**Background**
A supplier of welding cells equips small and medium steel fabricators. Its customers can no longer staff their hand-welding booths, and they keep their own fitters for upkeep. The supplier needs a six-axis arc welding robot arm for gas-shielded wire welding, delivered with its stand, torch and wire supply. It will take about 1,200 a year.

**Goals**
- Reach 1,437 mm from the first axis to the wrist centre.
- Seams lie about 800 mm above the floor. There, with the wire upright, the wrist centre must still reach at least 1,250 mm.
- Carry 6 kg at the tool flange, torch included.
- Turn at 225 deg/s on the three large axes, 425 deg/s in wrist roll and bend, and 629 deg/s in wrist twist.
- Swing 170 degrees each way about the upright axis.
- Return to a taught point within 0.1 mm.
- Weld at 350 A and 60% duty with 1.2 mm wire.
- Let a fitter replace the welding cable at the wrist without renewing the cable through the rest of the arm.

**Constraints**
- Stand on a level concrete floor, with a footprint of at most 550 x 550 mm.
- Weigh at most 190 kg for the arm, and 300 kg with stand and welding equipment.
- Run from the supplier's cabinet, which has six 200 V servo stages, a 5 V encoder supply and a 24 V supply.
- Take wire spools to ISO 544, size S 300: 300 mm across, 100 to 103 mm wide, with a bore of at least 50.5 mm.
- Hold its position when power fails.
- If one of the three large axes runs unbraked at full speed with the rated load, it must end on a mechanical stop.
- Work indoors among spatter, grinding dust and fume.

---

### What the seam height asks

With the wire upright, the torch puts the wrist centre 381 mm above the seam, so about 1,181 mm above the floor. The shoulder lies 160 mm out from the first axis and 405 mm above the robot's foot. From there to the wrist centre the stretched arm measures 580 + √(170² + 676²) = 1,277 mm, and 160 + 1,277 gives the 1,437 mm asked.

Bolted to the floor, the shoulder would lie 776 mm below the wrist. The reach would be 160 + √(1,277² − 776²) = 1,174 mm, short of 1,250. A 600 mm pedestal cuts the difference to 176 mm and gives 1,425 mm. It is a 305 x 6 mm tube between a 20 mm floor plate and a 22 mm top plate. The top is milled down to 20 mm under the robot's feet after welding, because weld shrinkage would otherwise tilt the robot.

### One-sided arm, iron below and aluminium above

The upper arm hangs on one side of the turret. A fork would need a second cheek and bearing, and would close the side where the cables loop. The moving links and payload weigh an estimated 57 kg and hang less than 0.1 m beside the shoulder bearing. That makes less than 57 x 9.81 x 0.1 = 56 N m, which is small for a reducer's main bearing.

Base and turret are cast iron, for stiffness. Upper arm, elbow, forearm and wrist are A356 aluminium. An iron casting for the upper arm would weigh about 22 kg instead of 8 and add 14 x 0.23 x 9.81 = 32 N m at the shoulder, over a third of that drive's margin.

### Six drives against their loads

| Axis | Motor, total ratio | Rated / peak, N m | Steady load, N m |
|---|---|---|---|
| J1 | 750 W, 119 | 228 / 680 | friction |
| J2 | 1,600 W, 121 | 490 / 1,470 | about 400 |
| J3 | 750 W, 121 | 167 / 412 | about 130 |
| J4 | 100 W, 84 | 21.5 / 60 | about 15 |
| J5 | 100 W, 80 | 20 / 44 | about 10 |
| J6 | 100 W, 56 | 9 / 22 | about 4 |

The J2 load is (15 x 0.29 + 23 x 0.62 + 10 x 0.98 + 3 x 1.33 + 6 x 1.42) x 9.81, from estimated link masses, with the drive parts they carry. J1 swings about 50 kg m² when stretched, so its peak torque gives 680 / 50 = 13.6 rad/s² and full speed in 0.3 s. The wrist loads are for the torch supplied, about 3.1 kg.

J4 runs its motor fastest: 425 / 6 x 84 = 5,950 rpm, under the 6,000 rpm limit. J1 to J3 use cycloidal reducers, whose main bearings carry the links. J5 and J6 use strain-wave units.

### Play at the wire tip

J4 needs a hollow shaft, so its last stage is a separate spur pair. Plain gears with 0.12 mm of flank play at 54 mm radius would let a wire tip 560 mm off the axis move 1.2 mm. The wheel is therefore split. Eight springs push the halves apart with 8 x 114 N/mm x 1.6 mm x 0.044 m = 64 N m, only 7% more than the 60 N m peak. The spread of spring rate and pocket depth must be worked out, and stiffer springs fitted if it takes more.

J1 has its spur pair before the 32.54:1 reducer. With the wire upright at full reach, the wire tip lies another 412 mm beyond the wrist centre, so on reversal the play there comes to 0.12 / 66 / 32.54 x (1,425 + 412) = 0.10 mm. The reducer can add 1 arcmin, the usual limit for its kind, or 0.00029 x 1,837 = 0.53 mm, so splitting this wheel too would gain little. A point taught from the other side can thus lie 0.10 + 0.53 = 0.63 mm off. Repeatability is measured on returns from the same side, which close this play the same way each time; only a test can settle it.

### Current through the arm, wire outside it

The welding cable is a 60 mm² coaxial one, 16 mm across, with gas inside. At 60% duty, 350 A heats it like 350 x √0.6 = 271 A, or 4.5 A/mm². It runs through the hollow J4 and J6 axes, away from the work.

An 11 mm wire conduit beside it would need a way of at least 27 mm, while the J6 unit leaves 17 mm inside its liner and slide tube. The wire therefore arches outside in its own conduit, and a servo drive at the torch pulls it. Spool and assist feeder stand on a turret post, so the conduit never has to follow the J1 swing as it would from a floor stand.

The welding cable and the arm's leads climb through the J1 bore, 44 mm at its edge bushes, from a slack loop in the base that gives each about 1 m to take the twist. A swivel at the torch keeps J6 from wringing the welding cable, and a flared bell holds its bend to three diameters when J5 folds. A coupling in the elbow's rear wall parts the wrist cable from the arm's.

### Ending an unbraked run

J1 has a steel dog in the turret that meets a rib in the base. A stretched runaway carries 50 x 3.93² / 2 = 386 J; the dog bends an estimated 16 mm at 24 kN and is then replaced from above.

J2 carries about 53 x 3.93² / 2 = 410 J with its rotor, plus up to 48 J from weight. It meets 60 x 60 mm urethane buffers rated at 550 J. J3 has a 32 x 40 mm buffer backward and a 40 x 28 mm one for folding. The fold buffer is short because the folded forearm lies close to the shoulder.

At 550 J a J2 buffer presses on the upper arm with 49 kN, close to its hub. A cored hole there, even with its outer rim 14 mm thick, would see an estimated 176 MPa in a full crash, over the yield of about 165. Both walls are therefore closed there, and two holes farther up hold the core. If one 6 mm wall took the whole force over its 120 mm depth, the shear would be 49,000 / (6 x 120) = 68 MPa, which counts like 68 x √3 = 118 MPa of tension. The bending there must still be added.

### Castings and sheet for 1,200 a year

This volume carries patterns and gravity dies, but not pressure dies or stamping tools. Large links are cored sand castings, mostly with 1.2 degrees of draft or more and 2 to 3 mm of stock on machined faces. The elbow's domed covers are gravity die-cast. Flat covers and the conduit bracket are laser-cut. Spur gears are hobbed and case-hardened, and the liners in the cable bores are hardened and ground as seal tracks. Motors, reducers, bearings, belts, plugs and most of the welding equipment are bought.

### Building and servicing it

1. Weld, mill and paint the pedestal.
2. Join base and turret through the J1 reducer and bolt them to the pedestal, then add the J1 motor and stop dog.
3. Fit the J2 drive and the upper arm.
4. Build the elbow with its J3 drive on a bench and mount it, then fit the J4 drive.
5. Pull the harness through with its plugs on, then the arm's welding cable, and close the elbow.
6. Add forearm and wrist, shim the bevel gears, tension the belts and push the wrist's welding cable through.
7. Pin each axis and store its origin, J5 before J6, because the J6 belt also runs when J5 bends.
8. Fit the torch, then post, feeder and spool.

### Verdicts

- **Reach:** met, 1,437 mm, and 1,425 mm at seam height.
- **Payload:** 6 kg met near the flange, with J2 at about 400 of 490 N m and J3 at 130 of 167. Its centre of mass may lie about 0.25 m from the J5 axis, where J4 sets the limit, and 0.15 m off the J6 axis. The latter takes 6 x 9.81 x 0.15 = 8.8 of J6's 9 N m, on an assumed efficiency that must be measured first.
- **Speeds and swing:** met by ratio and by the stops at 172 degrees; acceleration to be tested.
- **Repeatability:** to be tested on returns from the same side; on reversal J1 alone can miss by 0.63 mm.
- **Welding at 350 A, 60% duty:** cable fittings and torch are rated for 350 A; heating at this duty to be tested.
- **Wrist cable:** met, by the elbow coupling and 16 mm end fittings that pass the 17 mm slide tube.
- **Floor space:** met, 460 x 460 mm; the four floor anchors are still to be sized for a J2 crash.
- **Mass:** met by estimate, 170 of 190 kg for the arm and 260 of 300 kg in all, or 267 kg with a full 15 kg of wire.
- **Cabinet and spool:** six motors match the six stages, but the supplier must confirm peaks of 30 A on J2 and 15 A on J1 and J3, 7 A at 24 V and 1 A at 5 V. Spool met: the 50 mm spindle takes bores from 50.5 mm and widths of 100 to 103 mm.
- **Spatter, dust and fume:** to be tested; the outside cables are the most exposed.
- **Power failure:** every motor has a spring-closed brake; holding to be tested.
- **Unbraked run:** J1 to be tested, and so are J2 and J3 backward where the way is free. J2 is missed in some poses: stretched downward, the arm reaches 1,277 mm from a shoulder 1,005 mm above the floor, so the wrist meets the floor first, and with the forearm folded far back the elbow meets the pedestal. J3 folding is missed in some poses too. With J4 between 0 and 92 degrees, a run above about 60 deg/s brings the forearm to the shoulder hub, and with J2 forward it meets the turret first. More stroke would cost range, so the controller keeps these poses off, but it can't steer an unbraked run. The J2 and J3 stops must act earlier, at angles to be worked out and at the cost of low and close range. Full reach still needs J2 at 90 degrees, where forearm and torch can hang 697 + √(381² + 412²) = 1,258 mm from an elbow 1,005 mm above the floor, so for the poses left the buyer must say whether floor, pedestal or turret may end the run.

These weak spots stay open:
- A full J2 crash loads the J3 reducer with an estimated 960 N m, nearly six times its rating. The manual tells the fitter to prop the forearm then, before anyone works near it, since no brake holds it if that reducer breaks. Buffers and the J3 reducer are changed, and the other reducers inspected. That is no cure: J3 needs a stronger reducer, or J2 softer buffers with more stroke, before release.
- With the torch fitted, the outside bundle can't wind up, so the controller limits J6, at angles to be worked out.
- With J5 folded to −130 degrees, the welding cable bows about 40 mm out of the forearm's open side. It needs a second hoop there or a smaller J5 range.

The model below still has the late J2 and J3 stops. It can't be released until they and the overload of the J3 reducer are settled.

design.py (build123d, millimetres) builds the pieces and their assembly, and ends with product, the parts list, where each made piece names the folder of its shop programs. Its other words: bodies: what moves as one, the first standing still; joins: how the copies of a body hold; joints: a tree, each at 0 in the pose drawn; stops: copies that meet at the end of a range; couples: gears, screws, belts and cables; cables: drawn only; order: each copy with the way it comes from, and how far; show: about six seconds of the product at work; stands: false if it is held, hung or bolted down; mounted: what a wall, door or bench holds; yearly: how many are made in a year; spec: the ratings, loads, sizes and flows of such a product; drives: what moves each axis; tools: tool points with their payload; unit: two parts of one bought reducer or screw; tolerances: datums, sizes and fits that matter, by piece. Part 1 of 5:

FILE: design.py
"""Six-axis arc welding robot, 6 kg, reach 1437 mm, on a pedestal, with wire spool, assist feeder and pull torch."""
import math
from collections import defaultdict, namedtuple
from functools import cache

from build123d import *


# Axes. In each link x points forward, y to the left and z up.
PEDESTAL_HEIGHT = 600
SHOULDER = (160, 405)
ARM_LENGTH = 580
ELBOW_OFFSET = 170
FOREARM_LENGTH = 676
WRIST_LENGTH = 140
FRONT = 270  # heading of J1 = 0, away from the connector box
POSE = {"J1": -74, "J2": 25, "J3": 18, "J4": -8, "J5": 39, "J6": 35}
LIMITS = {"J1": (-170, 170), "J2": (-90, 155), "J3": (-180, 85), "J4": (-190, 190), "J5": (-130, 110), "J6": (-400, 400)}
J3_AT, J4_AT, J5_AT = (0, ARM_LENGTH), (0, ELBOW_OFFSET), (FOREARM_LENGTH, 0)
STOPS = {"J1": (-172, 172), "J2": (-91, 156), "J3": (-181, 85.5)}  # where an overrun meets its stop
ORIGINS = {"J1": 0, "J2": 25, "J3": -90}  # here a gauge pin enters a reamed hole in both links; J4 to J6 are pinned at 0
ORIGIN_PIN, WRIST_ORIGIN_PIN = 6, 4

# Shop allowances
DRAFT = 1.2  # on upright walls of castings
STOCK = 3  # on machined faces of large castings
SMALL_STOCK = 2
BLEND = 4  # at the foot of a cast boss
LEAD_IN = 0.5
EDGE_BREAK = 0.3  # on cut edges that a hand meets; small pieces are tumbled instead
PLAY = 0.04  # comes off a spigot
PRESS = 0.04  # interference of a hub on its shaft
BACKLASH = 0.06  # of each gear

# ISO metric threads, from M20 fine: pitch, clearance hole, ISO 4762 head, key, counterbore
Metric = namedtuple("Metric", "pitch clear head key sink")
METRIC = {3: Metric(0.5, 3.4, 5.5, 2.5, 6.5), 4: Metric(0.7, 4.5, 7, 3, 8), 5: Metric(0.8, 5.5, 8.5, 4, 10), 6: Metric(1, 6.6, 10, 5, 11),
          8: Metric(1.25, 9, 13, 6, 15), 10: Metric(1.5, 11, 16, 8, 18), 12: Metric(1.75, 13.5, 18, 10, 20), 16: Metric(2, 18, 24, 14, 34),
          20: Metric(1.5, 22, 30, 17, 33), 25: Metric(1.5, 25.5, 32, 30, 38), 30: Metric(1.5, 33, 45, 22, 48)}
KEYS = {8: (3, 1.2), 12: (4, 1.5), 19: (6, 2.5), 22: (6, 2.5)}  # parallel keys by motor shaft: width, height over the shaft
PIN_D, PIN_LENGTH = 2.5, 12  # ISO 8752 cross pins of the J6 drive
FLAT_DEPTH = 0.5  # under a set screw
Buffer = namedtuple("Buffer", "d height stud stud_l")  # urethane of 95 Shore A on a threaded stud
J2_BUFFER = Buffer(60, 60, 12, 16)  # takes 550 J in 26 mm, with 49 kN
J3_BUFFER = Buffer(32, 40, 8, 12)  # takes 105 J in 17.6 mm, with 14 kN
J3_FOLD_BUFFER = J3_BUFFER._replace(d=40, height=28)  # short, as the folded forearm lies near the shoulder; takes 115 J in 12.3 mm, with 22 kN
HARNESS_D, J2_LEAD_D, LEAD_D, SMALL_LEAD_D = 16, 13, 10, 6  # harness and welding cable; the 1600 W, 750 W and 100 W motors
CLAMP_HALF, CLAMP_H, SMALL_CLAMP_HALF, SMALL_CLAMP_H = 14, 24, 7, 12  # cable clamps: from the screw to each cable, and height
CABLE_END, CABLE_STUD = 24, 10  # the fitting of a welding cable is no thicker than the cable


def ring_of(count, pcd, start=0, at=(0, 0)):
    turns = [math.radians(start + 360 * k / count) for k in range(count)]
    return [(at[0] + pcd / 2 * math.cos(t), at[1] + pcd / 2 * math.sin(t)) for t in turns]


def grid(us, vs):
    return [(u, v) for u in us for v in vs]


def swung(at, angle):
    return tuple(Vector(at).rotate(Axis.Z, angle))[:2]


def box(u0, u1, v0, v1, r=0):
    return [(u0, v0, r), (u1, v0, r), (u1, v1, r), (u0, v1, r)]


# AC servos, with the standard 130, 80 and 40 mm faces; stator, brake and encoder end so far behind the face
Servo = namedtuple("Servo", "square flange spigot spigot_h pcd screw holes shaft shaft_l body stator brake brake_d length encoder_d end_screw")
SERVO_1600 = Servo(130, 14, 110, 6, 145, 8, 4, 22, 55, 122, 126, 148, 112, 180, 96, 6)
SERVO_750 = Servo(80, 8, 70, 3, 90, 5, 4, 19, 35, 79, 88, 128, 79, 150, 72, 5)
SERVO_100 = Servo(40, 5, 30, 2.5, 46, 4, 2, 8, 25, 38, 54, 82, 38, 104, 34, 0)

# Round hybrid plugs for power, brake and encoder, M17 x 1 and M23 x 1; an angled one turns off at its knee
Plug = namedtuple("Plug", "thread body length knee")
M17, M23, PLUG_NOSE, PLUG_KEY = Plug(17, 20, 32, 31), Plug(23, 26, 42, 22), 6, 2

# Two-stage cycloidal reducers, with envelopes near those of sizes 50C, 60N and 20E; lengths run from the flange's seat toward the output
Cycloid = namedtuple("Cycloid", "flange_d flange body_d spigot body out_d out pcd holes screw out_pcd out_holes out_screw input_d input_from input_to")
J1_REDUCER = Cycloid(222, 22, 182, 8, 56, 150, 64, 208, 8, 8, 120, 8, 10, 76, -11, 40)
J2_REDUCER = Cycloid(183, 22, 150, 18, 37, 126, 45, 168, 16, 8, 100, 12, 10, 36, -35, 36)
J3_REDUCER = Cycloid(145, 18, 122, 18, 34, 100, 42, 134, 16, 6, 76, 8, 8, 30, -56, 25)
WASHERS = {8: (8.4, 16, 1.6), 10: (10.5, 20, 2)}
DIAMOND_HEAD, DIAMOND_SHANK, DIAMOND_LAND, DIAMOND_NOSE = (6, 7), (4, 6), 1, (3.9, 4)  # locating pin DIN 6321 C, as diameters and lengths

# Precision planetary gearhead of J4; its output bearing lies in the nose, next to the pinion
Gearhead = namedtuple("Gearhead", "square flange spigot nose pcd holes body length shaft shaft_l end_screw")
J4_GEARHEAD = Gearhead(52, 6, 40, 17, 62, 4, 42, 54, 12, 32, 4)
RATIO = {"J1": 32.54, "J2": 121, "J3": 121, "J4": 21, "J5": 50, "J6": 30}  # of the bought reducers

# Gears and belts
Pair = namedtuple("Pair", "module pinion wheel")
J1_GEARS, J4_GEARS, J6_GEARS = Pair(1.5, 24, 88), Pair(1.5, 18, 72), Pair(1, 28, 52)
J1_CENTRES, J4_CENTRES, J6_CENTRES = (p.module * (p.pinion + p.wheel) / 2 for p in (J1_GEARS, J4_GEARS, J6_GEARS))
MITRE_TEETH, MITRE_BACKLASH, MITRE_PIN, MITRE_BACK = 20, 0.04, 15, 18  # module 1; from the apex to the cross pin and to the back of the hub
BELT_PITCH, BELT_WIDTH, BELT_BACK = 3, 6, 1.2  # 3MGT
MOTOR_TEETH, J5_PULLEY_TEETH, J6_PULLEY_TEETH, PULLEY_FACE, PULLEY_SET_SCREW, PULLEY_PIN = 30, 48, 30, 8, (0, -4.7), (0, 4)
J1_PINION_TEETH, J1_END_WASHER, J4_END_WASHER = (27, 41), (5.3, 24, 2), (4.3, 15, 1.5)

# Pedestal
PLATE_T, PEDESTAL_TOP, PEDESTAL_D = 20, 345, 305
PEDESTAL_WALL, PEDESTAL_VENT, FLOOR_PLATE, ANCHOR_D = 6, 220, 460, 22
ANCHORS = grid((-190, 190), (-190, 190))
FOOT_DOWEL, FOOT_DOWEL_SEAT, FOOT_DOWELS = (12, 24), 14, [(112, -152), (-112, 152)]

# Base
FOOT, FOOT_T, FOOT_RELIEF, RELIEF_HALF = 340, 20, 6, 95
FOOT_BOLTS = grid((-145, 145), (-145, 145))
DRUM_D, DRUM_TOP, NECK_HALF, NECK_END, NECK_TOP = 320, 172, 100, 200, 158
DRUM_WALL, DECK_UNDER, DECK_RIM = 12, 94, 116
BOX_WINDOW, BOX_SCREWS = box(-62, 62, 38, 124, 14), grid((-82, 82), (78, 132))
DRAIN_D, BASE_DRAINS, TURRET_DRAINS = 6, ring_of(4, 240, 45), [swung((136, 0), angle) for angle in (55, 165, 222, 275)]
LINER_D, LINER_SEAT, LINER_BORE, LINER_FOOT, LINER_TOP, EDGE_BUSH_BORE = 58, 60, 52, 89, 216, 44
STOP_RIB, STOP_RIB_TOP = (98, 154), 130  # from radius to radius

# Connector box
BOX_HALF, BOX_FLOOR, BOX_TOP, BOX_END, BOX_KNEE, BOX_SLOPE = 140, 22, 162, 347, 52, 24
BOX_BACK = Plane((0, BOX_END, BOX_KNEE), (-1, 0, 0), (0, math.cos(math.radians(BOX_SLOPE)), math.sin(math.radians(BOX_SLOPE))))
BOX_WALL, BOX_HATCH, HATCH_SCREWS = 6, box(-104, 104, 18, 98, 12), grid((-120, 120), (24, 92))
LANES = [(-36, LEAD_D), (-18, J2_LEAD_D), (-50, SMALL_LEAD_D), (8, HARNESS_D), (32, HARNESS_D)]  # place and diameter of each cable in the strain relief
LINER_WAYS = [(-8, 8), (9, 8), (-1, 17), (-8.5, -8.5), (8.5, -8.5)]  # and its place in the J1 liner
SLACK_LOOP = [(60, 90, 0), (50, 129, 90), (127, 91, 92), (127, 92, 86)]  # radius, angle and side of each bend of the cables in the base
RELIEF, RELIEF_T, RELIEF_Z, RELIEF_SCREWS = box(-75, 75, 56, 102, 4), 12, 82, grid((-69, 69), (78, 96))
BOX_FRONT, EARTH_AT = NECK_END + 9, (-84, 105)
SOCKETS = [(-75, 285), (25, 285), (102, 305)]
SOCKET_CUTOUT, SOCKET_SCREWS = box(-33, 33, -18, 18, 4.5), grid((-41.5, 41.5), (-16, 16))  # bulkhead housing of size 10B
BOARD, BOARD_AT, BOARD_SCREWS = (80, 44, 1.6), (-48, 62), grid((-35, 35), (-17, 17))
BOARD_PLUGS, PLUG_PITCH = (30, -10, -24), 2  # JST PH for the battery, which does not fit the encoders' JST XH
BATTERY_AT, BATTERY_SCREWS, STANDOFF = (52, 62), [(-36, 0), (36, 0)], 8
SHEET, SIDE_PLATE_T, MOTOR_PLATE_T = 3, 6, 5

# Turret
TURRET_D, TURRET_FOOT, TURRET_RIM, CHEEK_D, CHEEK_FACE = 326, 176, 292, 212, -72
TURRET_ROWS = [(173, 163, 90, 90), (235, 182, 72, 98), (292, 213, 52, 128), (345, 245, 40, 165), (404, 261, 34, 175)]  # height, nose, fullness left and right
TURRET_WALL, TURRET_FLOOR, LOW_RIM, J1_MOTOR_FACE, J1_MOTOR_ANGLE = 11, 194, 250, 228, 195
J1_MOTOR_AT = ring_of(1, 2 * J1_CENTRES, J1_MOTOR_ANGLE)[0]
J1_GEAR_ROOF, J1_WHEEL_SCREWS = 206, ring_of(6, 88)
J2_MOTOR_FACE, J2_SEAT, MOTOR_CUP_D = -20, -62, 190
TURRET_WINDOW = box(-36, 28, 199, 237, 18)
BUSH_AT, BUSH_FACE, BUSH_D, BUSH_SEAT = (-165, 218), 94, 42, 20
BUSH_BOSS_BACK, BUSH_BOSS_END, BUSH_BOSS_FOOT = -8, -198, 181
BUSH_TROUGH = box(BUSH_BOSS_BACK + 13, BUSH_FACE - BUSH_SEAT, BUSH_BOSS_END + 9, -126, 4)  # it leads the cables to the bush, outboard of arm and buffer
BUSH_SCREW, J1_GREASE_FACE, J1_INLET, J1_OUTLET = (BUSH_FACE - 11, BUSH_AT[0]), 218, (41, -26), (-14, 55)
J2_OUTLET, J3_OUTLET = (SHOULDER[0], SHOULDER[1] + 71.5), (0, -47)  # grease
POST_PAD, POST_SCREWS = 167, grid((-12, 38), (222, 272))
INDEX_FACE, INDEX_PLATE, INDEX_SCREWS = 168, box(-28, 8, 170, 186, 3), [(-20, 181), (0, 181)]
J1_ORIGIN_AT = (153, 0)
DOG_Y, DOG_SEAT, DOG_HEAD, DOG_SHANK, DOG_ROOT, DOG_TIP, DOG_END = 130, 192, (94, 20), 52, 25, 14, 115
DOG_SCREWS = grid((-37, 37), [DOG_Y])
TURRET_CLAMPS, TURRET_CLAMP_SEAT = [((15, -59), 195), ((48, 42), -50)], 242  # place and turn, for the arm's cables and for the leads
LEAD_WAYS = [(-11, LEAD_D), (13, J2_LEAD_D), (-22, SMALL_LEAD_D)]  # place and diameter of each lead in its clamp
REAR_BUFFER_AT, REAR_BUFFER_FACE, REAR_BUFFER_PAD = (-44, -105), 212, box(-38, 38, -60, 60)
RIM_NOTCH, RIM_NOTCH_END = 214, -92  # the arm swings into it as it squeezes the rear buffer
FRONT_BUFFER_FACE = Plane(Pos(140, -103, 211) * Rot(0, 45, 0) * Rot(DRAFT, 0, 90))  # the buffer leans, to stand square to the arm's flank
FRONT_LUG_HALF, BULGE_D = 32, 82  # the cheek leaves room for the squeezed buffer
CHEEK_BACK = -38  # the inner face of the web under the shoulder

# Upper arm
ARM_SIDE = [(92, 50, 0), (26, 165, 260), (6, 340, 700), (34, 520, 60), (66, 560, 0), (-76, 606, 0), (-132, 410, 700), (-130, 220, 700), (-98, 20, 0)]
# Front and rear wall thicken toward the shoulder, where they meet the buffers
ARM_ROOM = [(40, 112, 8), (11, 165, 200), (-1, 340, 700), (23, 496, 8), (-40, 500, 30), (-88, 540, 8), (-125, 409, 600), (-114, 221, 600), (-89, 70, 8), (-40, 114, 60)]
ARM_MID, ARM_HALF, ARM_EDGE, HUB_IN, HUB_OUT = -101, 25, 7, -74, -135
SHOULDER_HUB_D, ELBOW_HUB_D = 214, 168
ARM_HOLE_D, ARM_HOLES = 62, [(-55, 297), (-53, 420)]  # none near the shoulder, where a crash of J2 would overload the rim
ARM_WALL, HUB_FLOOR, ARM_CLAMPS = 6, -123, [(4, 164), (-72, 492)]
J2_ORIGIN_AT, J3_ORIGIN_AT = (-6, 128), (-14, -105)  # each from its own axis
ARM_PAD_AT, ARM_PLUG_AT = (-76, 114), (15, 486)

# Elbow
ELBOW_SIDE = [(165, 150, 8), (45, 150, 8), (22, 115, 12), (-136, 115, 12), (-136, -59, 16), (22, -77, 73), (165, 36, 12)]
ELBOW_LEFT, ELBOW_RIGHT, ELBOW_REAR, ELBOW_DECK, ELBOW_WALL = 70, -62, -136, 112, 7
BARREL_REAR, BARREL_FRONT, BARREL_TOP = 55, 208, 264
BARREL = [(-70, 100, 68), (70, 100, 68), (70, 200, 70), (42, 267, 4), (-42, 267, 4), (-70, 200, 70)]
J3_MOTOR_FACE, J3_SEAT, J3_BOSS_D, J3_OPENING = -10, -70, 152, 110
COLLAR_SCREWS = ring_of(4, 122, 0)
TEARDROP = [(58, 214, 9), (44, 140, 60), (-4, 92, 8), (52, 44, 8), (124, 92, 30), (148, 138, 40), (134, 208, 34)]
TEARDROP_DOME = [(64, 196, 30), (54, 134, 60), (17, 96, 9), (55, 62, 9), (138, 116, 55), (130, 196, 30)]
TEARDROP_FACE, TEARDROP_FLANGE, TEARDROP_TOP = 84, 6, 115
TEARDROP_SCREWS = [(66, 204), (8, 92), (53, 54), (122, 101)]
SIDE_PLATE, SIDE_PLATE_SCREWS, SIDE_PLUGS = box(150, 207, 136, 230, 4), grid((157, 200), (145, 221)), [(171, 200), (182, 194)]
REAR_PLATE = [(-130, 104, 8), (-130, -50, 8), (-72, -56, 6), (-72, 30, 30), (-16, 78, 6), (-16, 104, 6)]
REAR_WINDOW = [(-114, 88, 8), (-114, -34, 8), (-84, -34, 8), (-84, 38, 30), (-40, 76, 5), (-40, 88, 5)]
REAR_PLATE_SCREWS = [(-123, 97), (-123, 28), (-123, -43), (-79, -46), (-78, 28), (-25, 96)]
GEAR_LID, GEAR_LID_SCREWS, GEAR_LID_H, GEAR_LID_BOSS = box(152, 207, -38, 38, 6), grid((160, 199), (-30, 30)), 18, box(170, 186, 28, 40, 3)
MOTOR_LID, MOTOR_LID_SCREWS, MOTOR_LID_H = box(96, 146, -42, 42, 6), grid((105, 137), (-35, 35)), 10
BRACKET_SCREWS, BRACKET_Y, BRACKET_T, BRACKET_BEND, BRACKET_TOE = grid((-2,), (10, 24)), 52, 6, 10, 0
BRACKET_SIDE = [(11, 128, 0), (11, 150, 10), (26, 214, 8), (-6, 300, 10), (-72, 268, 10), (-58, 232, 10), (-84, 192, 8), (-50, 186, 10), (-15, 160, 12), (-15, 128, 0)]
JUNCTION_AT, JUNCTION_TILT, JUNCTION_SCREWS = (-35, 28, 272), 23, [(-17, 269), (-46, 254), (-28, 234)]
J4_PINION_AT, J4_MOTOR_WALL, J4_SLOT = (0, ELBOW_OFFSET + J4_CENTRES), 150, box(-29, 29, 209, 290, 10.5)
J4_BEARING, J4_SEAL, J4_BORE, J4_PCD = (80, 120, 16), (90, 110, 8), 55, 68  # crossed roller ring RB 8016
RETAINER_D, RETAINER_T, RETAINER_SCREWS = 140, 11, ring_of(6, 130, 0)
J4_BEARING_FRONT, RETAINER_NIP = BARREL_FRONT + 2, 0.2  # the ring stands proud, so the retainer centres on it and clamps it
SCISSOR_TEETH, SCISSOR_HUB, SCISSOR_PIN = (173, 179.9), 78, (4, 14)
SCISSOR_SPRING, SCISSOR_SPRING_FREE, SPRING_SEAT = (4.2, 7.2, 13.4), 15, (44, -8.7)  # eight at 114 N/mm preload the mesh with 64 N m, over the drive's peak
SPRING_SLOT, SPRING_SLOT_D, SPRING_TURNS = grid(SPRING_SEAT[:1], (-7, 7)), 8, range(0, 360, 45)
GUIDE_END, BRACKET_TIES = -50, [(2, 236), (-13, 180)]
GUIDE_SCREW, GROOVE = (0, GUIDE_END + 9), 1.6  # a set screw in a groove so much smaller keeps each plastic bush
GUIDE_FACE_D, GUIDE_SEAT, J4_TEETH, J4_LINER_SEAT, J4_ROOM_REAR = 76, 62, (180, 190), 57, 163
TERMINAL_AT, TERMINAL_SCREWS, TERMINAL_H, HARNESS_PLUGS, HARNESS_PLUG_H = (-99, 12), [(0, -8), (0, 30)], 30, (-32, -14, 4), 32
HARNESS_NOSE = [(-8, -6), (8, -6), (8, 3), (5, 6), (-8, 6)]  # its cut corner keys the plug
COUPLING_AT, COUPLING_FACE, COUPLING_ENDS = (24, 62), ELBOW_REAR + 2, (-14, 24)
ENTRY_AT, ENTRY_FACE, ENTRY_T, ENTRY_WAYS, ENTRY_SCREWS = (145, 114), ELBOW_RIGHT + 2, 12, grid([0], (-10, 10)), grid([0], (-27, 27))  # where the arm never passes
GUIDE_TUBE, GUIDE_TUBE_AT, J4_LINER_END, J4_LINER_BORE, INSERT_WAYS, INSERT_TURN = (21, 25, 190), 50, 142, 50, [(-5, 18), (5, 18)], 90
# The loop outboard of the J3 hub is 640 mm long and spans 311 mm at most; clamped untwisted at the origin of J3, it twists 180 degrees a metre
J3_LOOP = [(-73, -258, 106, 0.5, -0.5, 0.7), (25, -281, 165, 0.9, 0.2, 0.2)]
COIL_CLAMP_AT, COIL_CLAMP_SEAT, COIL_R, COIL_PITCH, COIL_QUARTERS = (78, 124), -28, 22, 13, 11
J3_LUGS, J3_LUG, J3_LUG_END, J3_BUFFER_Y = [((133.4, 39.8), -103), ((170.8, 202.2), 175)], box(-32, 0, -21, 21, 4), -116, -96  # place and heading of each face
GROMMET_HOLE, DECK_GROMMET, PLATE_GROMMETS = M17.body + 2, (-6, -40), [(-99, -18), (-96, 75)]  # the plugs pass
ACCESSORY_HOLES = [(143, 47), (110, 42), (121, 28), (80, 20), (90, 5)]
BARREL_BAND, BARREL_PAD, BARREL_PAD_FACE, BARREL_PAD_HOLE = 126, box(181, 205, 228, 246, 3), 60, (189, 239)
FRONT_HOLE, FACE_HOLES, CHIN_SCREWS, J4_ORIGIN_AT = (59, 56), [(44, 106), (52, 112)], [(48, -41), (173, 127)], (-55, -72)

# Forearm
ROOT_FACE, ROOT_SEAT, ROOT_D, ROOT_FLOOR, ROOT_MOUTH = 220, 222, 124, 234, 84
ROOT_NOTCH_AT, ROOT_NOTCH_FLOOR = swung((48, 0), -40), 252
BEAM = [(226, -60, 12), (300, -72, 200), (500, -58, 300), (723, -45, 45), (723, 47, 45), (600, 50, 150), (385, 108, 20), (244, 123, 10), (226, 70, 20)]
HOOD = [(226, 52, 3), (385, 52, 3), (385, 108, 3), (244, 123, 10), (226, 70, 20)]
BEAM_IN, BEAM_RIM, COVER_OUT, HOOD_LEFT, HOOD_FLOOR, HOOD_FRONT = -60, -93, -105, 55, 52, 385
LID_FACE, HOOD_LID, HOOD_LID_SCREWS = 124, box(248, 314, -88, -8, 5), grid((255, 307), (-81, -15))
COVER_TOP = [(233, -54, 8), (300, -65, 190), (500, -51, 290), (709, -32, 31), (709, 33, 31), (599, 44, 155), (384, 101, 14), (249, 115, 8), (233, 69, 14)]
BEAM_WALL, BEAM_WEB, J5_SEAT, COVER_WALL, COVER_SEAT_D, COVER_BOSS_D = 5, 10, -68, 4, 11, 18
COVER_SCREWS = [(233, -49), (233, 66), (313, 107), (390, 98), (450, 82), (630, 42), (618, -43), (500, -50), (370, -59)]
J5_MOTOR_AT, J5_MOTOR_FACE, J6_MOTOR_AT, J6_MOTOR_FACE = (346, 80), -68, (281, 87), -74
MOTOR_PLATE_SLOTS, J5_BELT_PLANE, J6_BELT_PLANE = [(-13, -38), (13, -38)], -81, -91
PLUG_HOLE, PULLEY_ROOM_D, PULLEY_ROOM_FLOOR = 26, 36, -102
HOOP_X, HOOP_STRIP, HOOP_SCREWS = 528, (16, 5), [(528, 32), (528, -38)]
HOOP_PATH = [(-57.5, 24, 0), (-57.5, 54, 10), (12, 77, 36), (88, -13, 10), (-57.5, -19, 10), (-57.5, -46, 0)]  # bent in one plane

# Wrist
WAVE_D, WAVE_PCD, WAVE_OUT_D, WAVE_OUT_FACE, WAVE_INPUT_D = 80, 72, 60, -56, 22  # strain wave unit, size 17
WRIST_SCREWS, WRIST_LID_SCREWS, J5_ORIGIN_AT, J6_ORIGIN = ring_of(6, 48)[1:], [(0, -28), (0, 28)], (26, 26), 113.5
WRIST_OUT, WRIST_IN, WRIST_HEAD_D, WRIST_LID_T, WRIST_GREASE_AT = -58, -28, 70, 1, (67, 6)
WRIST_D, WRIST_TOP, WRIST_SEAM, CAP_BAND, WRIST_END = 100, 58, 82, 99, 118
CAP_PLUG_ANGLE, CAP_PLUG, CAP_PLUG_FACE = 45, (90, 0), 52
CAP_PLUG_SIDE = Plane((0, 0, 0), (1, 0, 0), (0, *swung((1, 0), CAP_PLUG_ANGLE)))
J6_CASE_D, J6_CASE_PCD, J6_OUT_D, J6_PILOT_D, J6_INPUT_D, J6_OUTPUT_SCREWS = 90, 84, 70, 54, 30, ring_of(12, 62, 15)  # hollow strain wave unit, size 20
J6_SEAT, J6_CASE_END, J6_OUT_FACE, CAP_SCREW_SEAT, FLANGE_WEB = 80, 105, 108, 114, 118
CAP_SCREWS, J6_CASE_SCREWS = ([swung((J6_CASE_PCD / 2, 0), angle) for angle in angles] for angles in ((0, 90, 270, 150, 210), (30, 60, 120, 240, 300, 330)))
SMALL_BEARING, PINION_BEARINGS_AT, CROSS_BEARINGS_AT = (8, 16, 5), (22, 55), (-63, -85)  # bearings 688
SHIM = 1  # picked from 0.7 to 1.3 in steps of 0.02, to bring each mitre gear to its mounting distance
J6_PINION_AT, J6_PINION_PIN, SLEEVE_SCREW = (-J6_CENTRES, 0), (0, 65), (48, 0)
SHAFT_D, HUB_BORE = SMALL_BEARING[0] + PRESS / 8, SMALL_BEARING[0] + PRESS / 2  # k5 in the bearings, a push fit in the hubs
WRIST_ROOF, J6_TEETH, J6_SET_SCREW, J6_SEAL, J6_BORE = 64, (71, 77), (0, 68), (20, 28, 4), 18
J6_MOUTH, SWIVEL_FACE = WRIST_TOP - 3, 45
BELL_D, BELL_MOUTH, BELL_THROAT, BELL_FLARE, BELL_ANGLE, BELL_SCREWS = 48, 30, 17, 40, 32, ring_of(2, 39, 45)
FLANGE_D, FLANGE_PILOT, FLANGE_SCREWS, FLANGE_DOWEL = 72, 44, ring_of(6, 56, 30), (28, 0)

# Torch, from the face of the tool flange
STUB_D, STUB_LENGTH, STUB_BORE, STUB_SCREWS = 36, 30, 20, ring_of(4, 27, 45)
STUB_DOWELS = ring_of(2, 27, 90)
DOWEL_ZONE, PILOT_ZONE = 0.02, 0.03  # position tolerances of the round dowels and the pilot, from the flange to the bracket
TORCH_AT, TORCH_TILT, TORCH_BRACKET_HALF = (-13, 0, 208), 8.5, 16
TORCH_BRACKET = [(30, -36, 2), (76, -36, 2), (76, -16, 2), (44, -16, 5.5), (44, 52, 8), (56, 76, 2), (-36, 89.5, 3), (-39, 68, 3), (4, 58, 8), (30, 26, 8)]
DRIVE_SCREWS, BLOCK_SCREWS = [(-20, 76), (32, 66)], [(38, -26), (64, -26)]
DRIVE_DOWEL, DRIVE_DOWELS = (6, 12), [(-30, 78), (42, 66)]  # a round dowel and a diamond pin
NECK_D, NECK_START, NECK_STRAIGHT, NECK_RADIUS, NECK_BEND, NECK_TAIL, NECK_NUT = 20, 262, 36, 60, 33, 66, (259, 288)
NECK_BORE, NECK_CORE_D, NECK_SLEEVE_D, NECK_FLANGE_D, NECK_KEY = 8, 16, 18, 27, 4
NECK_STEM, NECK_O_RING, NECK_SEAT, NECK_FLANGES = 244, 250, 274, (277, 280, 283)
BUNDLE_FROM_ELBOW = [(100, 28, 329, 0.92, 0, 0.39), (177, 24, 364, 0.86, -0.1, 0.5), (268, 12, 425, 0.8, -0.14, 0.56), (500, -45, 511, 1, -0.3, 0.02)]  # place and heading
BUNDLE_TO_TORCH = [(-352, 14, -24, 1, 0, 0.44), (-190, 5, 7, 1, -0.05, 0.04)]
JUMPER_OUT, JUMPER_IN, JUMPER_Y, JUMPER_FERRULE = 58, 118, 26, 60
NOZZLE_D, NOZZLE_LENGTH, NOZZLE_LAP = 25, 72, 12
NOZZLE_THREAD, TIP_SEAT, STICK_OUT = (16, 28), 48, 15

# Post, spool and feeder, on the turret
POST_FOOT, POST_FOOT_T, POST_TUBE, POST_SPAN = box(-28, 54, 206, 420, 5), 10, (50, 40, 3), (300, 614)
POST_HEAD, FEEDER_AT, FEEDER_SCREWS = [(-6, 148, 4), (82, 148, 4), (82, 256, 4), (40, 256, 4), (-6, 222, 4)], (62, 229), [(0, -14), (0, 14)]
INLET_H, INSULATOR_T, SCREW_BUSH_D, SCREW_BUSH_T = 9, 3, 8, 2  # they keep the live wire and its feeder off the earthed post
SPOOL_AT, SPOOL_D, SPOOL_W, SPOOL_BORE, SPOOL_BARREL, WIRE_D = (25, 389), 300, 103, 50.5, 196, 240  # ISO 544 spool S 300
SPINDLE_D, SPINDLE_COLLAR, SPINDLE_NOSE_D, SPINDLE_FLATS, BRAKE_D, FELT_BORE, FELT_T = 50, 3, 20, 17, 68, 48, 3
DRAG_SPRING_D, DRAG_WIRE, DRAG_COILS, DRAG_FREE, DRAG_FITTED = 28, 1.8, 2.5, 28, 11  # 40 N, for a pull of 8 N on the wire
POST_LEFT = POST_PAD + POST_FOOT_T + POST_TUBE[1]


# ---------------------------------------------------------------- sketches and features
AXES = {"X": Vector(1, 0, 0), "Y": Vector(0, 1, 0), "Z": Vector(0, 0, 1)}
CUT = Mode.SUBTRACT


def plane_at(side, level=0):
    """Sketch plane across an axis: (y, z) across X, (x, z) across Y and (x, y) across Z."""
    if isinstance(side, Plane):
        return side.offset(level)
    return {"X": Plane.YZ.offset(level), "Y": Plane.XZ.offset(-level), "Z": Plane.XY.offset(level)}[side[-1]]


def outward(side):
    return side.z_dir if isinstance(side, Plane) else AXES[side[-1]] * (-1 if side[0] == "-" else 1)


def spot(side, level, at=(0, 0)):
    return plane_at(side, level).from_local_coords(tuple(at[:2]))


def seated(side, level, at=(0, 0), turn=0):
    """Place on a face, with z pointing out of it."""
    return Plane(spot(side, level, at), plane_at(side).x_dir, outward(side)).location * Rot(0, 0, turn)


def arc_at(before, corner, after):
    """Start, middle and end of the arc that rounds a corner (u, v, radius)."""
    p = Vector(corner[:2])
    a, b = (Vector(before[:2]) - p).normalized(), (Vector(after[:2]) - p).normalized()
    half = math.acos(a.dot(b)) / 2
    leg = corner[2] / math.tan(half)
    return p + a * leg, p + (a + b).normalized() * corner[2] * (1 / math.sin(half) - 1), p + b * leg


def path(corners, closed=False):
    arcs = [arc_at(corners[k - 1], c, corners[(k + 1) % len(corners)]) if c[2] else (Vector(c[:2]),) * 3 for k, c in enumerate(corners)]
    edges = []
    for k, arc in enumerate(arcs):
        if (k or closed) and (arcs[k - 1][2] - arc[0]).length > 1e-6:
            edges.append(Edge.make_line(arcs[k - 1][2], arc[0]))
        if corners[k][2]:
            edges.append(Edge.make_three_point_arc(*arc))
    return Wire(edges)


def outline(corners):
    return Face(path([(*c, 0)[:3] for c in corners], closed=True))


def circle(d, at=(0, 0)):
    return Face(Wire.make_circle(d / 2, Plane(origin=(*at, 0))))


def inset(corners, by):
    """The same rounded outline, so much further in."""
    points = [Vector(c[:2]) for c in corners]
    sense = math.copysign(1, sum(points[k - 1].cross(p).Z for k, p in enumerate(points)))
    moved = []
    for k, p in enumerate(points):
        a, b = (p - points[k - 1]).normalized(), (points[(k + 1) % len(points)] - p).normalized()
        q = p + AXES["Z"].cross(a + b) * (sense * by / (1 + a.dot(b)))
        moved.append((q.X, q.Y, corners[k][2] and max(corners[k][2] - by * math.copysign(1, sense * a.cross(b).Z), 2)))
    return moved


def face_of(shape):
    return shape if isinstance(shape, Face) else outline(shape)


def pad(axis, low, high, shape, mode=Mode.ADD):
    run = spot(axis, high) - spot(axis, low)
    extrude(plane_at(axis, low) * face_of(shape), run.length, dir=run.normalized(), mode=mode)


def discs(axis, low, high, d, points=((0, 0),), mode=Mode.ADD):
    run = spot(axis, high) - spot(axis, low)
    extrude([plane_at(axis, low) * circle(d, p) for p in points], run.length, dir=run.normalized(), mode=mode)


def drafted(axis, base, top, shape, edge=0, draft=DRAFT, mode=Mode.ADD):
    """A pad that narrows from base to top, with its top edge rounded."""
    run = spot(axis, top) - spot(axis, base)
    sketch = plane_at(axis, base) * face_of(shape)
    with BuildPart(mode=Mode.PRIVATE) as boss:
        if isinstance(shape, Face):
            extrude(sketch if sketch.normal_at().dot(run) > 0 else -sketch, run.length, taper=draft)
        else:
            loft([sketch, plane_at(axis, top) * outline(inset(shape, run.length * math.tan(math.radians(draft))))], ruled=True)
        if edge:
            fillet(boss.faces().sort_by(Axis((0, 0, 0), run))[-1].edges(), edge)
    add(boss.part, mode=mode)


def revolved(axis, profile, at=(0, 0), mode=Mode.ADD):
    """Revolves corners (diameter, level, radius) about an axis."""
    origin, across = spot(axis, 0, at), plane_at(axis).x_dir
    section = Plane(origin, across, across.cross(AXES[axis])) * outline([(c[0] / 2, *c[1:]) for c in profile])
    revolve(section, Axis(origin, AXES[axis]), mode=mode)


# Machined features. Each is noted as it is cut, so that the programs take their sizes from here.
Feature = namedtuple("Feature", "kind name side mouth floor size points")
FEATURES = []


def sink(side, mouth, profile, points):
    """Cuts a hole, given as corners (diameter, depth), at each point."""
    tool = Solid.revolve(Plane.XZ * outline([(d / 2, -depth) for d, depth in profile]), 360, Axis.Z)
    add([tool.moved(seated(side, mouth, p)) for p in points], mode=CUT)


def faced(name, side, level):
    FEATURES.append(Feature("face", name, side, level, level, 0, []))
    extrude(plane_at(side, level) * circle(2000), 30, dir=outward(side), mode=CUT)


def pocket(name, side, mouth, floor, corners):
    FEATURES.append(Feature("pocket", name, side, mouth, floor, 0, corners))
    pad(side, floor, mouth, corners, CUT)


def recess(name, side, mouth, floor, d, points=((0, 0),)):
    FEATURES.append(Feature("recess", name, side, mouth, floor, d, points))
    discs(side, floor, mouth, d, points, CUT)


def slot(name, side, mouth, floor, d, ends):
    FEATURES.append(Feature("slot", name, side, mouth, floor, d, ends))
    a, b = (Vector(p) for p in ends)
    along = (b - a).normalized() * d / 2
    across = AXES["Z"].cross(along)
    pad(side, floor, mouth, [(p.X, p.Y, d / 2) for p in (a - along - across, b + along - across, b + along + across, a - along + across)], CUT)


def seat(name, side, mouth, floor, d, at=(0, 0)):
    """An H7 bore with a lead-in."""
    FEATURES.append(Feature("seat", name, side, mouth, floor, d, [at]))
    depth = abs(mouth - floor)
    sink(side, mouth, [(0, 0), (d + 2 * LEAD_IN, 0), (d, LEAD_IN), (d, depth), (0, depth)], [at])


def drill_point(d):
    return d / 2 * math.tan(math.radians(20))


def drilled(name, side, mouth, floor, d, points, kind="drill"):
    FEATURES.append(Feature(kind, name, side, mouth, floor, d, points))
    depth = abs(mouth - floor)
    sink(side, mouth, [(0, 0), (d, 0), (d, depth), (0, depth + drill_point(d))], points)


def pin_seat(name, side, mouth, points):
    """An H7 hole for the shank of a diamond pin."""
    d, length = DIAMOND_SHANK
    drilled(name, side, mouth, mouth - (length + 1) * outward(side).dot(AXES[side[-1]]), d, points, "ream")


def core_hole(size, depth):
    """Diameter and depth of the hole under a thread."""
    return size - METRIC[size].pitch, depth + 2 * METRIC[size].pitch


def tapped(name, side, mouth, floor, size, points):
    FEATURES.append(Feature("tap", name, side, mouth, floor, size, points))
    depth = abs(mouth - floor)
    core, deep = core_hole(size, depth)
    sink(side, mouth, [(0, 0), (size, 0), (size, depth), (core, depth), (core, deep), (0, deep + drill_point(core))], points)


def turned(outside, inside=(), edge=LEAD_IN, flare=0):
    """A lathe piece along z from steps (diameter, from, to), with every outer corner chamfered; flare: the radius where a cone runs into the bore."""
    inside = inside or [(0, outside[0][1], outside[-1][2])]
    corners = [(d / 2, z) for d, *ends in outside for z in ends] + [(d / 2, z) for d, *ends in inside for z in ends][::-1]
    points = [Vector(c) for k, c in enumerate(corners) if c != corners[k - 1]]
    profile = []
    for k, p in enumerate(points):
        a, b = (p - points[k - 1]).normalized(), (points[(k + 1) % len(points)] - p).normalized()
        profile += [p - a * edge, p + b * edge] if p.X and a.cross(b).Z > 0.9 else [p]
    FEATURES.append(Feature("turn", "profile", "+Z", outside[-1][2], outside[0][1], flare, [(2 * p.X, p.Y) for p in profile]))
    revolved("Z", [(*p, flare * (p == min(inside)[:2])) for p in FEATURES[-1].points])


def grooved(d, low, high):
    FEATURES.append(Feature("groove", "groove", "+Z", high, low, d, []))
    revolved("Z", box(d, d + 4, low, high), mode=CUT)


def keyway(shaft, low, high):
    width, height = KEYS[shaft]
    FEATURES.append(Feature("keyway", "keyway", "+Z", high, low, (width, shaft / 2 + height + 0.2), []))
    pad("Z", low, high, box(0, FEATURES[-1].size[1], -width / 2, width / 2), CUT)


def key(shaft, low, high):
    width, height = KEYS[shaft]
    pad("Z", low, high, box(0, shaft / 2 + height, -width / 2, width / 2))


def flat(shaft, low, high):
    pad("Z", low, high, box(-shaft, FLAT_DEPTH - shaft / 2, -shaft, shaft), CUT)

def gear_outline(module, teeth, backlash=BACKLASH, cone=0):
    """Involute teeth of 20 degrees, the first on +x; those of a bevel gear are laid out on its back cone."""
    lean = math.cos(math.radians(cone))
    pitch, angle = module * teeth / 2 / lean, math.radians(20)
    base, tip, root = pitch * math.cos(angle), pitch + module, pitch - 1.25 * module
    start = max(base, root)

    def flank(r, k, hand):
        roll = math.acos(min(base / r, 1))
        half = (math.pi * module / 2 - backlash) / (2 * pitch) + math.tan(angle) - angle - math.tan(roll) + roll
        turn = 2 * math.pi * k / teeth + hand * half / lean
        return Vector(math.cos(turn), math.sin(turn)) * r * lean / (1 - (r / pitch - 1) * math.tan(math.radians(cone)) ** 2)

    edges = []
    for k in range(teeth):
        for hand in (-1, 1):
            edges.append(Edge.make_three_point_arc(*(flank(r, k, hand) for r in (start, (start + tip) / 2, tip))))
            if start > root:
                edges.append(Edge.make_line(flank(root, k, hand), flank(start, k, hand)))
        edges += [Edge.make_line(flank(tip, k, -1), flank(tip, k, 1)), Edge.make_line(flank(root, k, 1), flank(root, k + 1, -1))]
    return Face(Wire.combine(edges)[0])


def tip_d(module, teeth):
    return module * (teeth + 2)


def hobbed(module, teeth, low, high):
    FEATURES.append(Feature("hob", "teeth", "+Z", high, low, (module, teeth), []))
    pad("Z", low, high, Face(circle(tip_d(module, teeth) + 2).outer_wire(), [gear_outline(module, teeth).outer_wire()]), CUT)


def pulley_d(teeth):
    return round(teeth * BELT_PITCH / math.pi - 0.76, 1)


def belt_grooves(teeth, side, mouth, floor):
    recess("belt grooves", side, mouth, floor, 2, ring_of(teeth, pulley_d(teeth) - 0.2))


def plate(shape, thickness, *holes):
    """A flat blank with groups of holes (diameter, points)."""
    pad("Z", 0, thickness, shape)
    for d, points in holes:
        discs("Z", 0, thickness, d, points, CUT)


def motor_holes(motor, at=(0, 0), turn=0):
    return ring_of(motor.holes, motor.pcd, 45 + turn, at)


def case_holes(reducer, at=(0, 0), turn=0):
    return ring_of(reducer.holes, reducer.pcd, 180 / reducer.holes + turn, at)


def output_holes(reducer, at=(0, 0)):
    return ring_of(reducer.out_holes, reducer.out_pcd, 0, at)


def output_dowel(reducer, at=(0, 0)):
    return ring_of(1, reducer.out_pcd - 30, 0, at)


def shifted(points, by):
    return [(p[0] + by[0], p[1] + by[1], *p[2:]) for p in points]


def square(size, r=0, at=(0, 0)):
    return shifted(box(-size / 2, size / 2, -size / 2, size / 2, r), at)


def polygon(sides, flats, r=0):
    return [(*p, r) for p in ring_of(sides, flats / math.cos(math.pi / sides), 180 / sides if sides == 8 else 0)]


# ---------------------------------------------------------------- base
J1_OUTPUT_FACE = TURRET_FOOT - J1_REDUCER.out


@cache
def base_skin():
    with BuildPart() as skin:
        drafted("Z", -STOCK, FOOT_T + 1, square(FOOT, 16), edge=3)
        revolved("Z", [(0, 10), (DRUM_D + 14, 10), (DRUM_D + 14, FOOT_T), (DRUM_D + 3, FOOT_T + 4, 6), (DRUM_D - 3, DRUM_TOP + STOCK), (0, DRUM_TOP + STOCK)])
        drafted("Z", -STOCK, NECK_TOP, box(-NECK_HALF - 2, NECK_HALF + 2, 60, NECK_END + 2 * STOCK, 6), edge=4)
        fillet(skin.edges(Select.NEW), BLEND)
        well = DRUM_D - 2 * DRUM_WALL
        revolved("Z", [(0, DECK_RIM + STOCK), (172, DECK_RIM + STOCK), (180, DECK_RIM - 6, 3), (well - 6, DECK_RIM - 6, 6), (well - 2, DRUM_TOP + 9), (0, DRUM_TOP + 9)], mode=CUT)
        flank = [swung((-radius, -DOG_TIP / 2 + 0.2), STOPS["J1"][1] - 180) for radius in STOP_RIB]  # flat on the stop dog
        drafted("Z", DECK_RIM - 7, STOP_RIB_TOP, [(x, y, 4) for x, y in flank] + [(x, -y, 4) for x, y in flank[::-1]], edge=2)
    return skin.part


@cache
def base_room():
    """The reliefs between the four feet, and the cable room under the deck and in the neck"""
    with BuildPart() as room:
        drafted("Z", -STOCK, DECK_UNDER - STOCK, circle(DRUM_D - 2 * DRUM_WALL + 2), edge=6)
        pad("X", -68, 68, [(120, 14, 6), (186, 14, 6), (186, 146, 6), (162, 146, 6), (162, 84, 8), (120, 84, 6)])
        pad("Y", 170, NECK_END + 30, BOX_WINDOW)
        relief = [(-RELIEF_HALF - 8, -STOCK), (RELIEF_HALF + 8, -STOCK), (RELIEF_HALF, FOOT_RELIEF, 5), (-RELIEF_HALF, FOOT_RELIEF, 5)]
        pad("X", -FOOT / 2 - 1, FOOT / 2 + 1, relief)
        pad("Y", -FOOT / 2 - 1, 0, relief)
    return room.part


def make_base():
    with BuildPart() as base:
        add(base_skin())
        add(base_room(), mode=CUT)
        drilled("drains", "+Z", DECK_RIM - 6, DECK_UNDER - STOCK - 1, DRAIN_D, BASE_DRAINS)
        faced("feet", "-Z", 0)  # with the seats and threads that follow
        recess("deck underside", "-Z", DECK_UNDER - STOCK, DECK_UNDER, 144)
        drilled("foot dowels", "-Z", 0, 12, FOOT_DOWEL[0], FOOT_DOWELS, "ream")
        faced("drum rim", "+Z", DRUM_TOP)
        recess("deck", "+Z", DECK_RIM + STOCK, DECK_RIM, 186)  # with the seats and threads that follow
        seat("J1 output seat", "+Z", DECK_RIM, J1_OUTPUT_FACE, J1_REDUCER.out_d)
        seat("liner bore", "+Z", J1_OUTPUT_FACE, DECK_UNDER - 1, LINER_SEAT)
        drilled("J1 output screws", "+Z", J1_OUTPUT_FACE, DECK_UNDER - 1, METRIC[10].clear, output_holes(J1_REDUCER))
        pin_seat("J1 output pin", "+Z", J1_OUTPUT_FACE, output_dowel(J1_REDUCER))
        drilled("J1 origin", "+Z", DRUM_TOP, DRUM_TOP - 10, ORIGIN_PIN, [swung(J1_ORIGIN_AT, FRONT + ORIGINS["J1"])], "ream")
        recess("washer faces", "+Z", FOOT_T + 1, FOOT_T, METRIC[16].sink, FOOT_BOLTS)
        recess("foot bolts", "+Z", FOOT_T, -0.5, METRIC[16].clear, FOOT_BOLTS)
        faced("neck", "+Y", NECK_END)
        tapped("box screws", "+Y", NECK_END, NECK_END - 14, 6, BOX_SCREWS)
    return base.part


@cache
def connector_box_skin():
    with BuildPart() as skin:
        drafted("Y", NECK_END - STOCK, BOX_END, box(-BOX_HALF - 1, BOX_HALF + 1, BOX_FLOOR - 4, BOX_TOP + 1, 9), edge=4)
        pad(BOX_BACK, STOCK, 80, box(-200, 200, -40, 200), CUT)
    return skin.part


@cache
def connector_box_room():
    with BuildPart() as room:
        drafted("Y", BOX_FRONT, BOX_END - 7, box(BOX_WALL - BOX_HALF, BOX_HALF - BOX_WALL, BOX_FLOOR + 4, BOX_TOP - BOX_WALL, 6), edge=3)
        pad(BOX_BACK, -7, 80, box(-200, 200, -40, 200), CUT)
        pad(BOX_BACK, -12, STOCK + 1, BOX_HATCH)
        pad("Y", NECK_END - STOCK - 1, NECK_END + 12, BOX_WINDOW)
    return room.part


def make_connector_box():
    with BuildPart() as shell:
        add(connector_box_skin())
        add(connector_box_room(), mode=CUT)
        faced("neck face", "-Y", NECK_END)  # with the seats and threads that follow
        drilled("box screws", "-Y", NECK_END, NECK_END + 10, METRIC[6].clear, BOX_SCREWS)
        tapped("strain relief screws", "-Y", NECK_END, BOX_FRONT + 2, 4, RELIEF_SCREWS)
        tapped("earth screw", "-Y", NECK_END, BOX_FRONT + 2, 5, [EARTH_AT])
        for at in SOCKETS[:2]:
            pocket("socket face", "-Z", BOX_FLOOR - 4, BOX_FLOOR, shifted(box(-51, 51, -25, 25, 8.5), at))
            pocket("socket", "-Z", BOX_FLOOR, BOX_FLOOR + 8, shifted(SOCKET_CUTOUT, at))
            tapped("socket screws", "-Z", BOX_FLOOR, BOX_FLOOR + 9, 4, shifted(SOCKET_SCREWS, at))
        recess("welding socket face", "-Z", BOX_FLOOR - 4, BOX_FLOOR, METRIC[25].sink, SOCKETS[2:])
        tapped("welding socket", "-Z", BOX_FLOOR, BOX_FLOOR + 11, 25, SOCKETS[2:])
        faced("hatch face", BOX_BACK, 0)
        tapped("hatch screws", BOX_BACK, 0, -9, 4, HATCH_SCREWS)
    return shell.part


# ---------------------------------------------------------------- turret
def turret_section(height, nose, left, right, wall):
    """Round behind, and drawn forward to a nose under the shoulder."""
    r, tip = TURRET_D / 2 - wall, nose - 1.15 * wall
    lean, slim = 0.552 * r, r / (TURRET_D / 2)
    return Pos(0, 0, height) * Face(Wire([Edge.make_three_point_arc((0, r), (-r, 0), (0, -r)),
                                          Edge.make_bezier((0, -r), (lean, -r), (tip, -right * slim), (tip, 0)),
                                          Edge.make_bezier((tip, 0), (tip, left * slim), (lean, r), (0, r))]))


@cache
def front_lug():
    """A strut from the front buffer's seat to the floor and the cheek"""
    half = FRONT_LUG_HALF
    with BuildPart() as lug:
        pad(FRONT_BUFFER_FACE, -90, 0, [(-half, -half, half - 1), (80, -half - 2), (80, half + 2), (-half, half, half - 1)])
        pad("Z", 0, TURRET_FOOT - STOCK, square(2 * TURRET_D), CUT)
    return lug.part


@cache
def turret_skin():
    with BuildPart() as skin:
        loft([turret_section(*row, 0) for row in TURRET_ROWS])
        pad("X", -200, 300, [(-4, 420, 0), (6, 372, 60), (52, TURRET_RIM, 24), (200, TURRET_RIM, 0), (200, 420, 0)], CUT)
        pad("X", -200, 300, [(CHEEK_FACE, 420, 0), (CHEEK_FACE, LOW_RIM, 4), (-200, LOW_RIM - 3, 0), (-200, 420, 0)], CUT)
        pad("Y", -100, 100, [(-200, TURRET_RIM, 0), (42, TURRET_RIM, 20), (62, 420, 0), (-200, 420, 0)], CUT)
        drafted("Y", 0, CHEEK_FACE - STOCK, circle(CHEEK_D + 2, SHOULDER))
        drafted("Y", 0, -34, box(176, 218, 490, 532, 3), edge=2)  # origin block of J2
        drafted("Y", 0, POST_PAD + STOCK, box(-32, 58, 202, 289, 8))
        fillet(skin.edges(Select.NEW), BLEND)
        drafted("Y", 0, BUSH_BOSS_END, box(BUSH_BOSS_BACK, BUSH_FACE + 6, BUSH_BOSS_FOOT, LOW_RIM - 1, 8), edge=6)
        with BuildPart(mode=Mode.PRIVATE) as lug:
            pad("Z", 190, 236, [(150, 56, 0), (134, 126, 4), (60, 150, 0), (60, 56, 0)])
            drafted("Y", 50, 160, [(40, 190, 0), (156, 190, 0), (128, 236, 0), (40, 236, 0)], mode=Mode.INTERSECT)
        add(lug.part)
        fillet(skin.edges(Select.NEW), BLEND)
        for side in (-31, 11):
            drafted("Y", 0, side, box(150, INDEX_FACE + SMALL_STOCK, TURRET_FOOT - STOCK + 1, 188, 2))
        with BuildPart(mode=CUT):
            pad("Y", CHEEK_FACE, -200, [(-200, RIM_NOTCH), (RIM_NOTCH_END, RIM_NOTCH, 20), (RIM_NOTCH_END + 40, LOW_RIM + 4), (-200, LOW_RIM + 4)])
            discs("Z", TURRET_FOOT, TURRET_RIM, TURRET_D - 3 * TURRET_WALL, mode=CUT)
        with BuildPart(mode=CUT):  # the rim slopes down to the front buffer's seat
            pad(FRONT_BUFFER_FACE, 0, J2_BUFFER.height, square(140))
            pad("Y", CHEEK_FACE, -200, box(BUSH_FACE, 200, TURRET_FOOT, TURRET_RIM), Mode.INTERSECT)
        drafted(FRONT_BUFFER_FACE, 0, J2_BUFFER.height, circle(BULGE_D), edge=20, mode=CUT)
        add(front_lug())
    return skin.part


@cache
def turret_room():
    with BuildPart() as room:
        loft([turret_section(*row, TURRET_WALL) for row in TURRET_ROWS])
        revolved("Z", [(0, 160), (600, 160), (600, TURRET_FLOOR), (246, TURRET_FLOOR, 4), (232, 201, 4), (176, 201, 5), (168, 220, 5), (0, 220)], mode=CUT)
        drafted("Z", 180, J1_MOTOR_FACE + STOCK, circle(116, J1_MOTOR_AT), draft=3, mode=CUT)
        pad("Z", 180, 420, box(44, 300, CHEEK_FACE - 2, CHEEK_BACK, 6), CUT)
        pad("Z", 180, REAR_BUFFER_FACE + STOCK, shifted(REAR_BUFFER_PAD, REAR_BUFFER_AT), CUT)
        with BuildPart(mode=CUT):
            add(front_lug())
            pad("Y", CHEEK_BACK - 4, 0, square(2 * TURRET_D), CUT)
        pad("Z", TURRET_FLOOR, LOW_RIM + 4, BUSH_TROUGH)
        for at, _ in TURRET_CLAMPS:
            drafted("Z", J1_GEAR_ROOF, TURRET_CLAMP_SEAT + STOCK, circle(24, at), draft=2, mode=CUT)
        discs("Y", CHEEK_FACE - 10, 0, CHEEK_D + 4, [SHOULDER], CUT)
        drafted("Y", 60, J2_MOTOR_FACE + STOCK, circle(MOTOR_CUP_D + 3, SHOULDER), edge=3)
        pad("X", 120, 200, TURRET_WINDOW)
    return room.part


@cache
def turret_chambers():
    """Cored rooms for the J1 gears and the J2 reducer"""
    with BuildPart() as rooms:
        drafted("Z", TURRET_FOOT - STOCK - 1, J1_GEAR_ROOF - STOCK, circle(140), edge=4)
        drafted("Y", CHEEK_FACE - STOCK - 1, -43, circle(J2_REDUCER.body_d - 2 * STOCK, SHOULDER), edge=4, draft=2)
    return rooms.part


def make_turret():
    with BuildPart() as turret:
        add(turret_skin())
        add(turret_room(), mode=CUT)
        add(turret_chambers(), mode=CUT)
        spigot_end = TURRET_FOOT + J1_REDUCER.spigot + 1
        faced("underside", "-Z", TURRET_FOOT)  # with the seats and threads that follow
        seat("J1 reducer seat", "-Z", TURRET_FOOT, spigot_end, J1_REDUCER.body_d)
        recess("gear room", "-Z", spigot_end, J1_GEAR_ROOF, 146)
        seat("J1 seal seat", "-Z", J1_GEAR_ROOF, J1_GEAR_ROOF + 8, 72)
        recess("liner way", "-Z", J1_GEAR_ROOF + 8, J1_MOTOR_FACE + 4, LINER_D + 4)
        tapped("J1 case screws", "-Z", TURRET_FOOT, TURRET_FOOT + 16, 8, case_holes(J1_REDUCER, turn=J1_MOTOR_ANGLE))
        drilled("drains", "-Z", TURRET_FOOT, TURRET_FLOOR + 1, DRAIN_D, TURRET_DRAINS)
        pocket("stop dog slot", "-Z", TURRET_FOOT, TURRET_FLOOR + 8, box(-DOG_SHANK / 2, DOG_SHANK / 2, DOG_Y - 15, DOG_Y + 15, 4.5))
        tapped("stop dog screws", "-Z", TURRET_FOOT, TURRET_FLOOR + 3, 10, DOG_SCREWS)
        drilled("J1 origin", "-Z", TURRET_FOOT, TURRET_FLOOR + 6, ORIGIN_PIN, [J1_ORIGIN_AT], "ream")
        recess("J1 motor face", "+Z", J1_MOTOR_FACE + STOCK, J1_MOTOR_FACE, 116, [J1_MOTOR_AT])
        seat("J1 motor seat", "+Z", J1_MOTOR_FACE, J1_MOTOR_FACE - 4, SERVO_750.spigot, J1_MOTOR_AT)
        recess("pinion room", "+Z", J1_MOTOR_FACE - 4, spigot_end - 0.5, 46, [J1_MOTOR_AT])
        tapped("J1 motor screws", "+Z", J1_MOTOR_FACE, J1_MOTOR_FACE - 10, 5, motor_holes(SERVO_750, J1_MOTOR_AT))
        recess("grease faces", "+Z", J1_GREASE_FACE + 2, J1_GREASE_FACE, 20, [J1_INLET, J1_OUTLET])
        tapped("J1 grease inlet", "+Z", J1_GREASE_FACE, J1_GEAR_ROOF - 3, 8, [J1_INLET])
        tapped("J1 grease outlet", "+Z", J1_GREASE_FACE, J1_GEAR_ROOF - 3, 6, [J1_OUTLET])
        tapped("bush screw", "+Z", LOW_RIM, BUSH_AT[1] + BUSH_D / 2 - 2, 4, [BUSH_SCREW])
        pocket("stop dog seat", "+Z", TURRET_FLOOR + 8, DOG_SEAT, box(-DOG_HEAD[0] / 2 - 6, DOG_HEAD[0] / 2 + 6, DOG_Y - 12, DOG_Y + 12, 10.5))
        recess("clamp seats", "+Z", TURRET_CLAMP_SEAT + STOCK, TURRET_CLAMP_SEAT, 24, [at for at, _ in TURRET_CLAMPS])
        tapped("cable clamps", "+Z", TURRET_CLAMP_SEAT, TURRET_CLAMP_SEAT - 14, 6, [at for at, _ in TURRET_CLAMPS])
        recess("rear buffer face", "+Z", REAR_BUFFER_FACE + 9, REAR_BUFFER_FACE, J2_BUFFER.d + 8, [REAR_BUFFER_AT])
        tapped("rear buffer", "+Z", REAR_BUFFER_FACE, REAR_BUFFER_FACE - J2_BUFFER.stud_l - 3, J2_BUFFER.stud, [REAR_BUFFER_AT])
        tapped("front buffer", FRONT_BUFFER_FACE, 0, -J2_BUFFER.stud_l - 3, J2_BUFFER.stud, [(0, 0)])
        recess("cheek face", "-Y", CHEEK_FACE - STOCK, CHEEK_FACE + 0.5, CHEEK_D + 6, [SHOULDER])
        recess("J2 flange room", "-Y", CHEEK_FACE + 0.5, J2_SEAT, J2_REDUCER.flange_d + 4, [SHOULDER])  # with the seats and threads that follow
        seat("J2 reducer seat", "-Y", J2_SEAT, -40, J2_REDUCER.body_d, SHOULDER)
        tapped("J2 case screws", "-Y", J2_SEAT, J2_SEAT + 16, 8, case_holes(J2_REDUCER, SHOULDER))
        recess("bush face", "+X", BUSH_FACE + 6, BUSH_FACE, 50, [BUSH_AT])
        seat("bush seat", "+X", BUSH_FACE, BUSH_FACE - BUSH_SEAT - 4, BUSH_D, BUSH_AT)
        pocket("index face", "+X", INDEX_FACE + SMALL_STOCK, INDEX_FACE, box(-38, 18, 166, 190, 5.5))
        tapped("index screws", "+X", INDEX_FACE, INDEX_FACE - 7, 3, INDEX_SCREWS)
        faced("post pad", "+Y", POST_PAD)
        tapped("post screws", "+Y", POST_PAD, POST_PAD - 24, 8, POST_SCREWS)
        recess("J2 motor face", "+Y", J2_MOTOR_FACE + STOCK, J2_MOTOR_FACE, 180, [SHOULDER])
        seat("J2 motor seat", "+Y", J2_MOTOR_FACE, J2_MOTOR_FACE - 7, SERVO_1600.spigot, SHOULDER)
        seat("J2 seal seat", "+Y", J2_MOTOR_FACE - 7, J2_MOTOR_FACE - 15, 50, SHOULDER)
        recess("J2 input way", "+Y", J2_MOTOR_FACE - 15, -41, 42, [SHOULDER])
        tapped("J2 motor screws", "+Y", J2_MOTOR_FACE, J2_MOTOR_FACE - 13.5, 8, motor_holes(SERVO_1600, SHOULDER))
        tapped("J2 grease outlet", "+Y", J2_MOTOR_FACE, -42.5, 6, [J2_OUTLET])
        drilled("J2 origin", "+Y", 0, -35, ORIGIN_PIN, shifted([swung(J2_ORIGIN_AT, -ORIGINS["J2"])], SHOULDER), "ream")
    return turret.part


# ---------------------------------------------------------------- upper arm
ARM_HUBS = [("J2", (0, 0), SHOULDER_HUB_D, J2_REDUCER, J2_SEAT), ("J3", J3_AT, ELBOW_HUB_D, J3_REDUCER, J3_SEAT)]
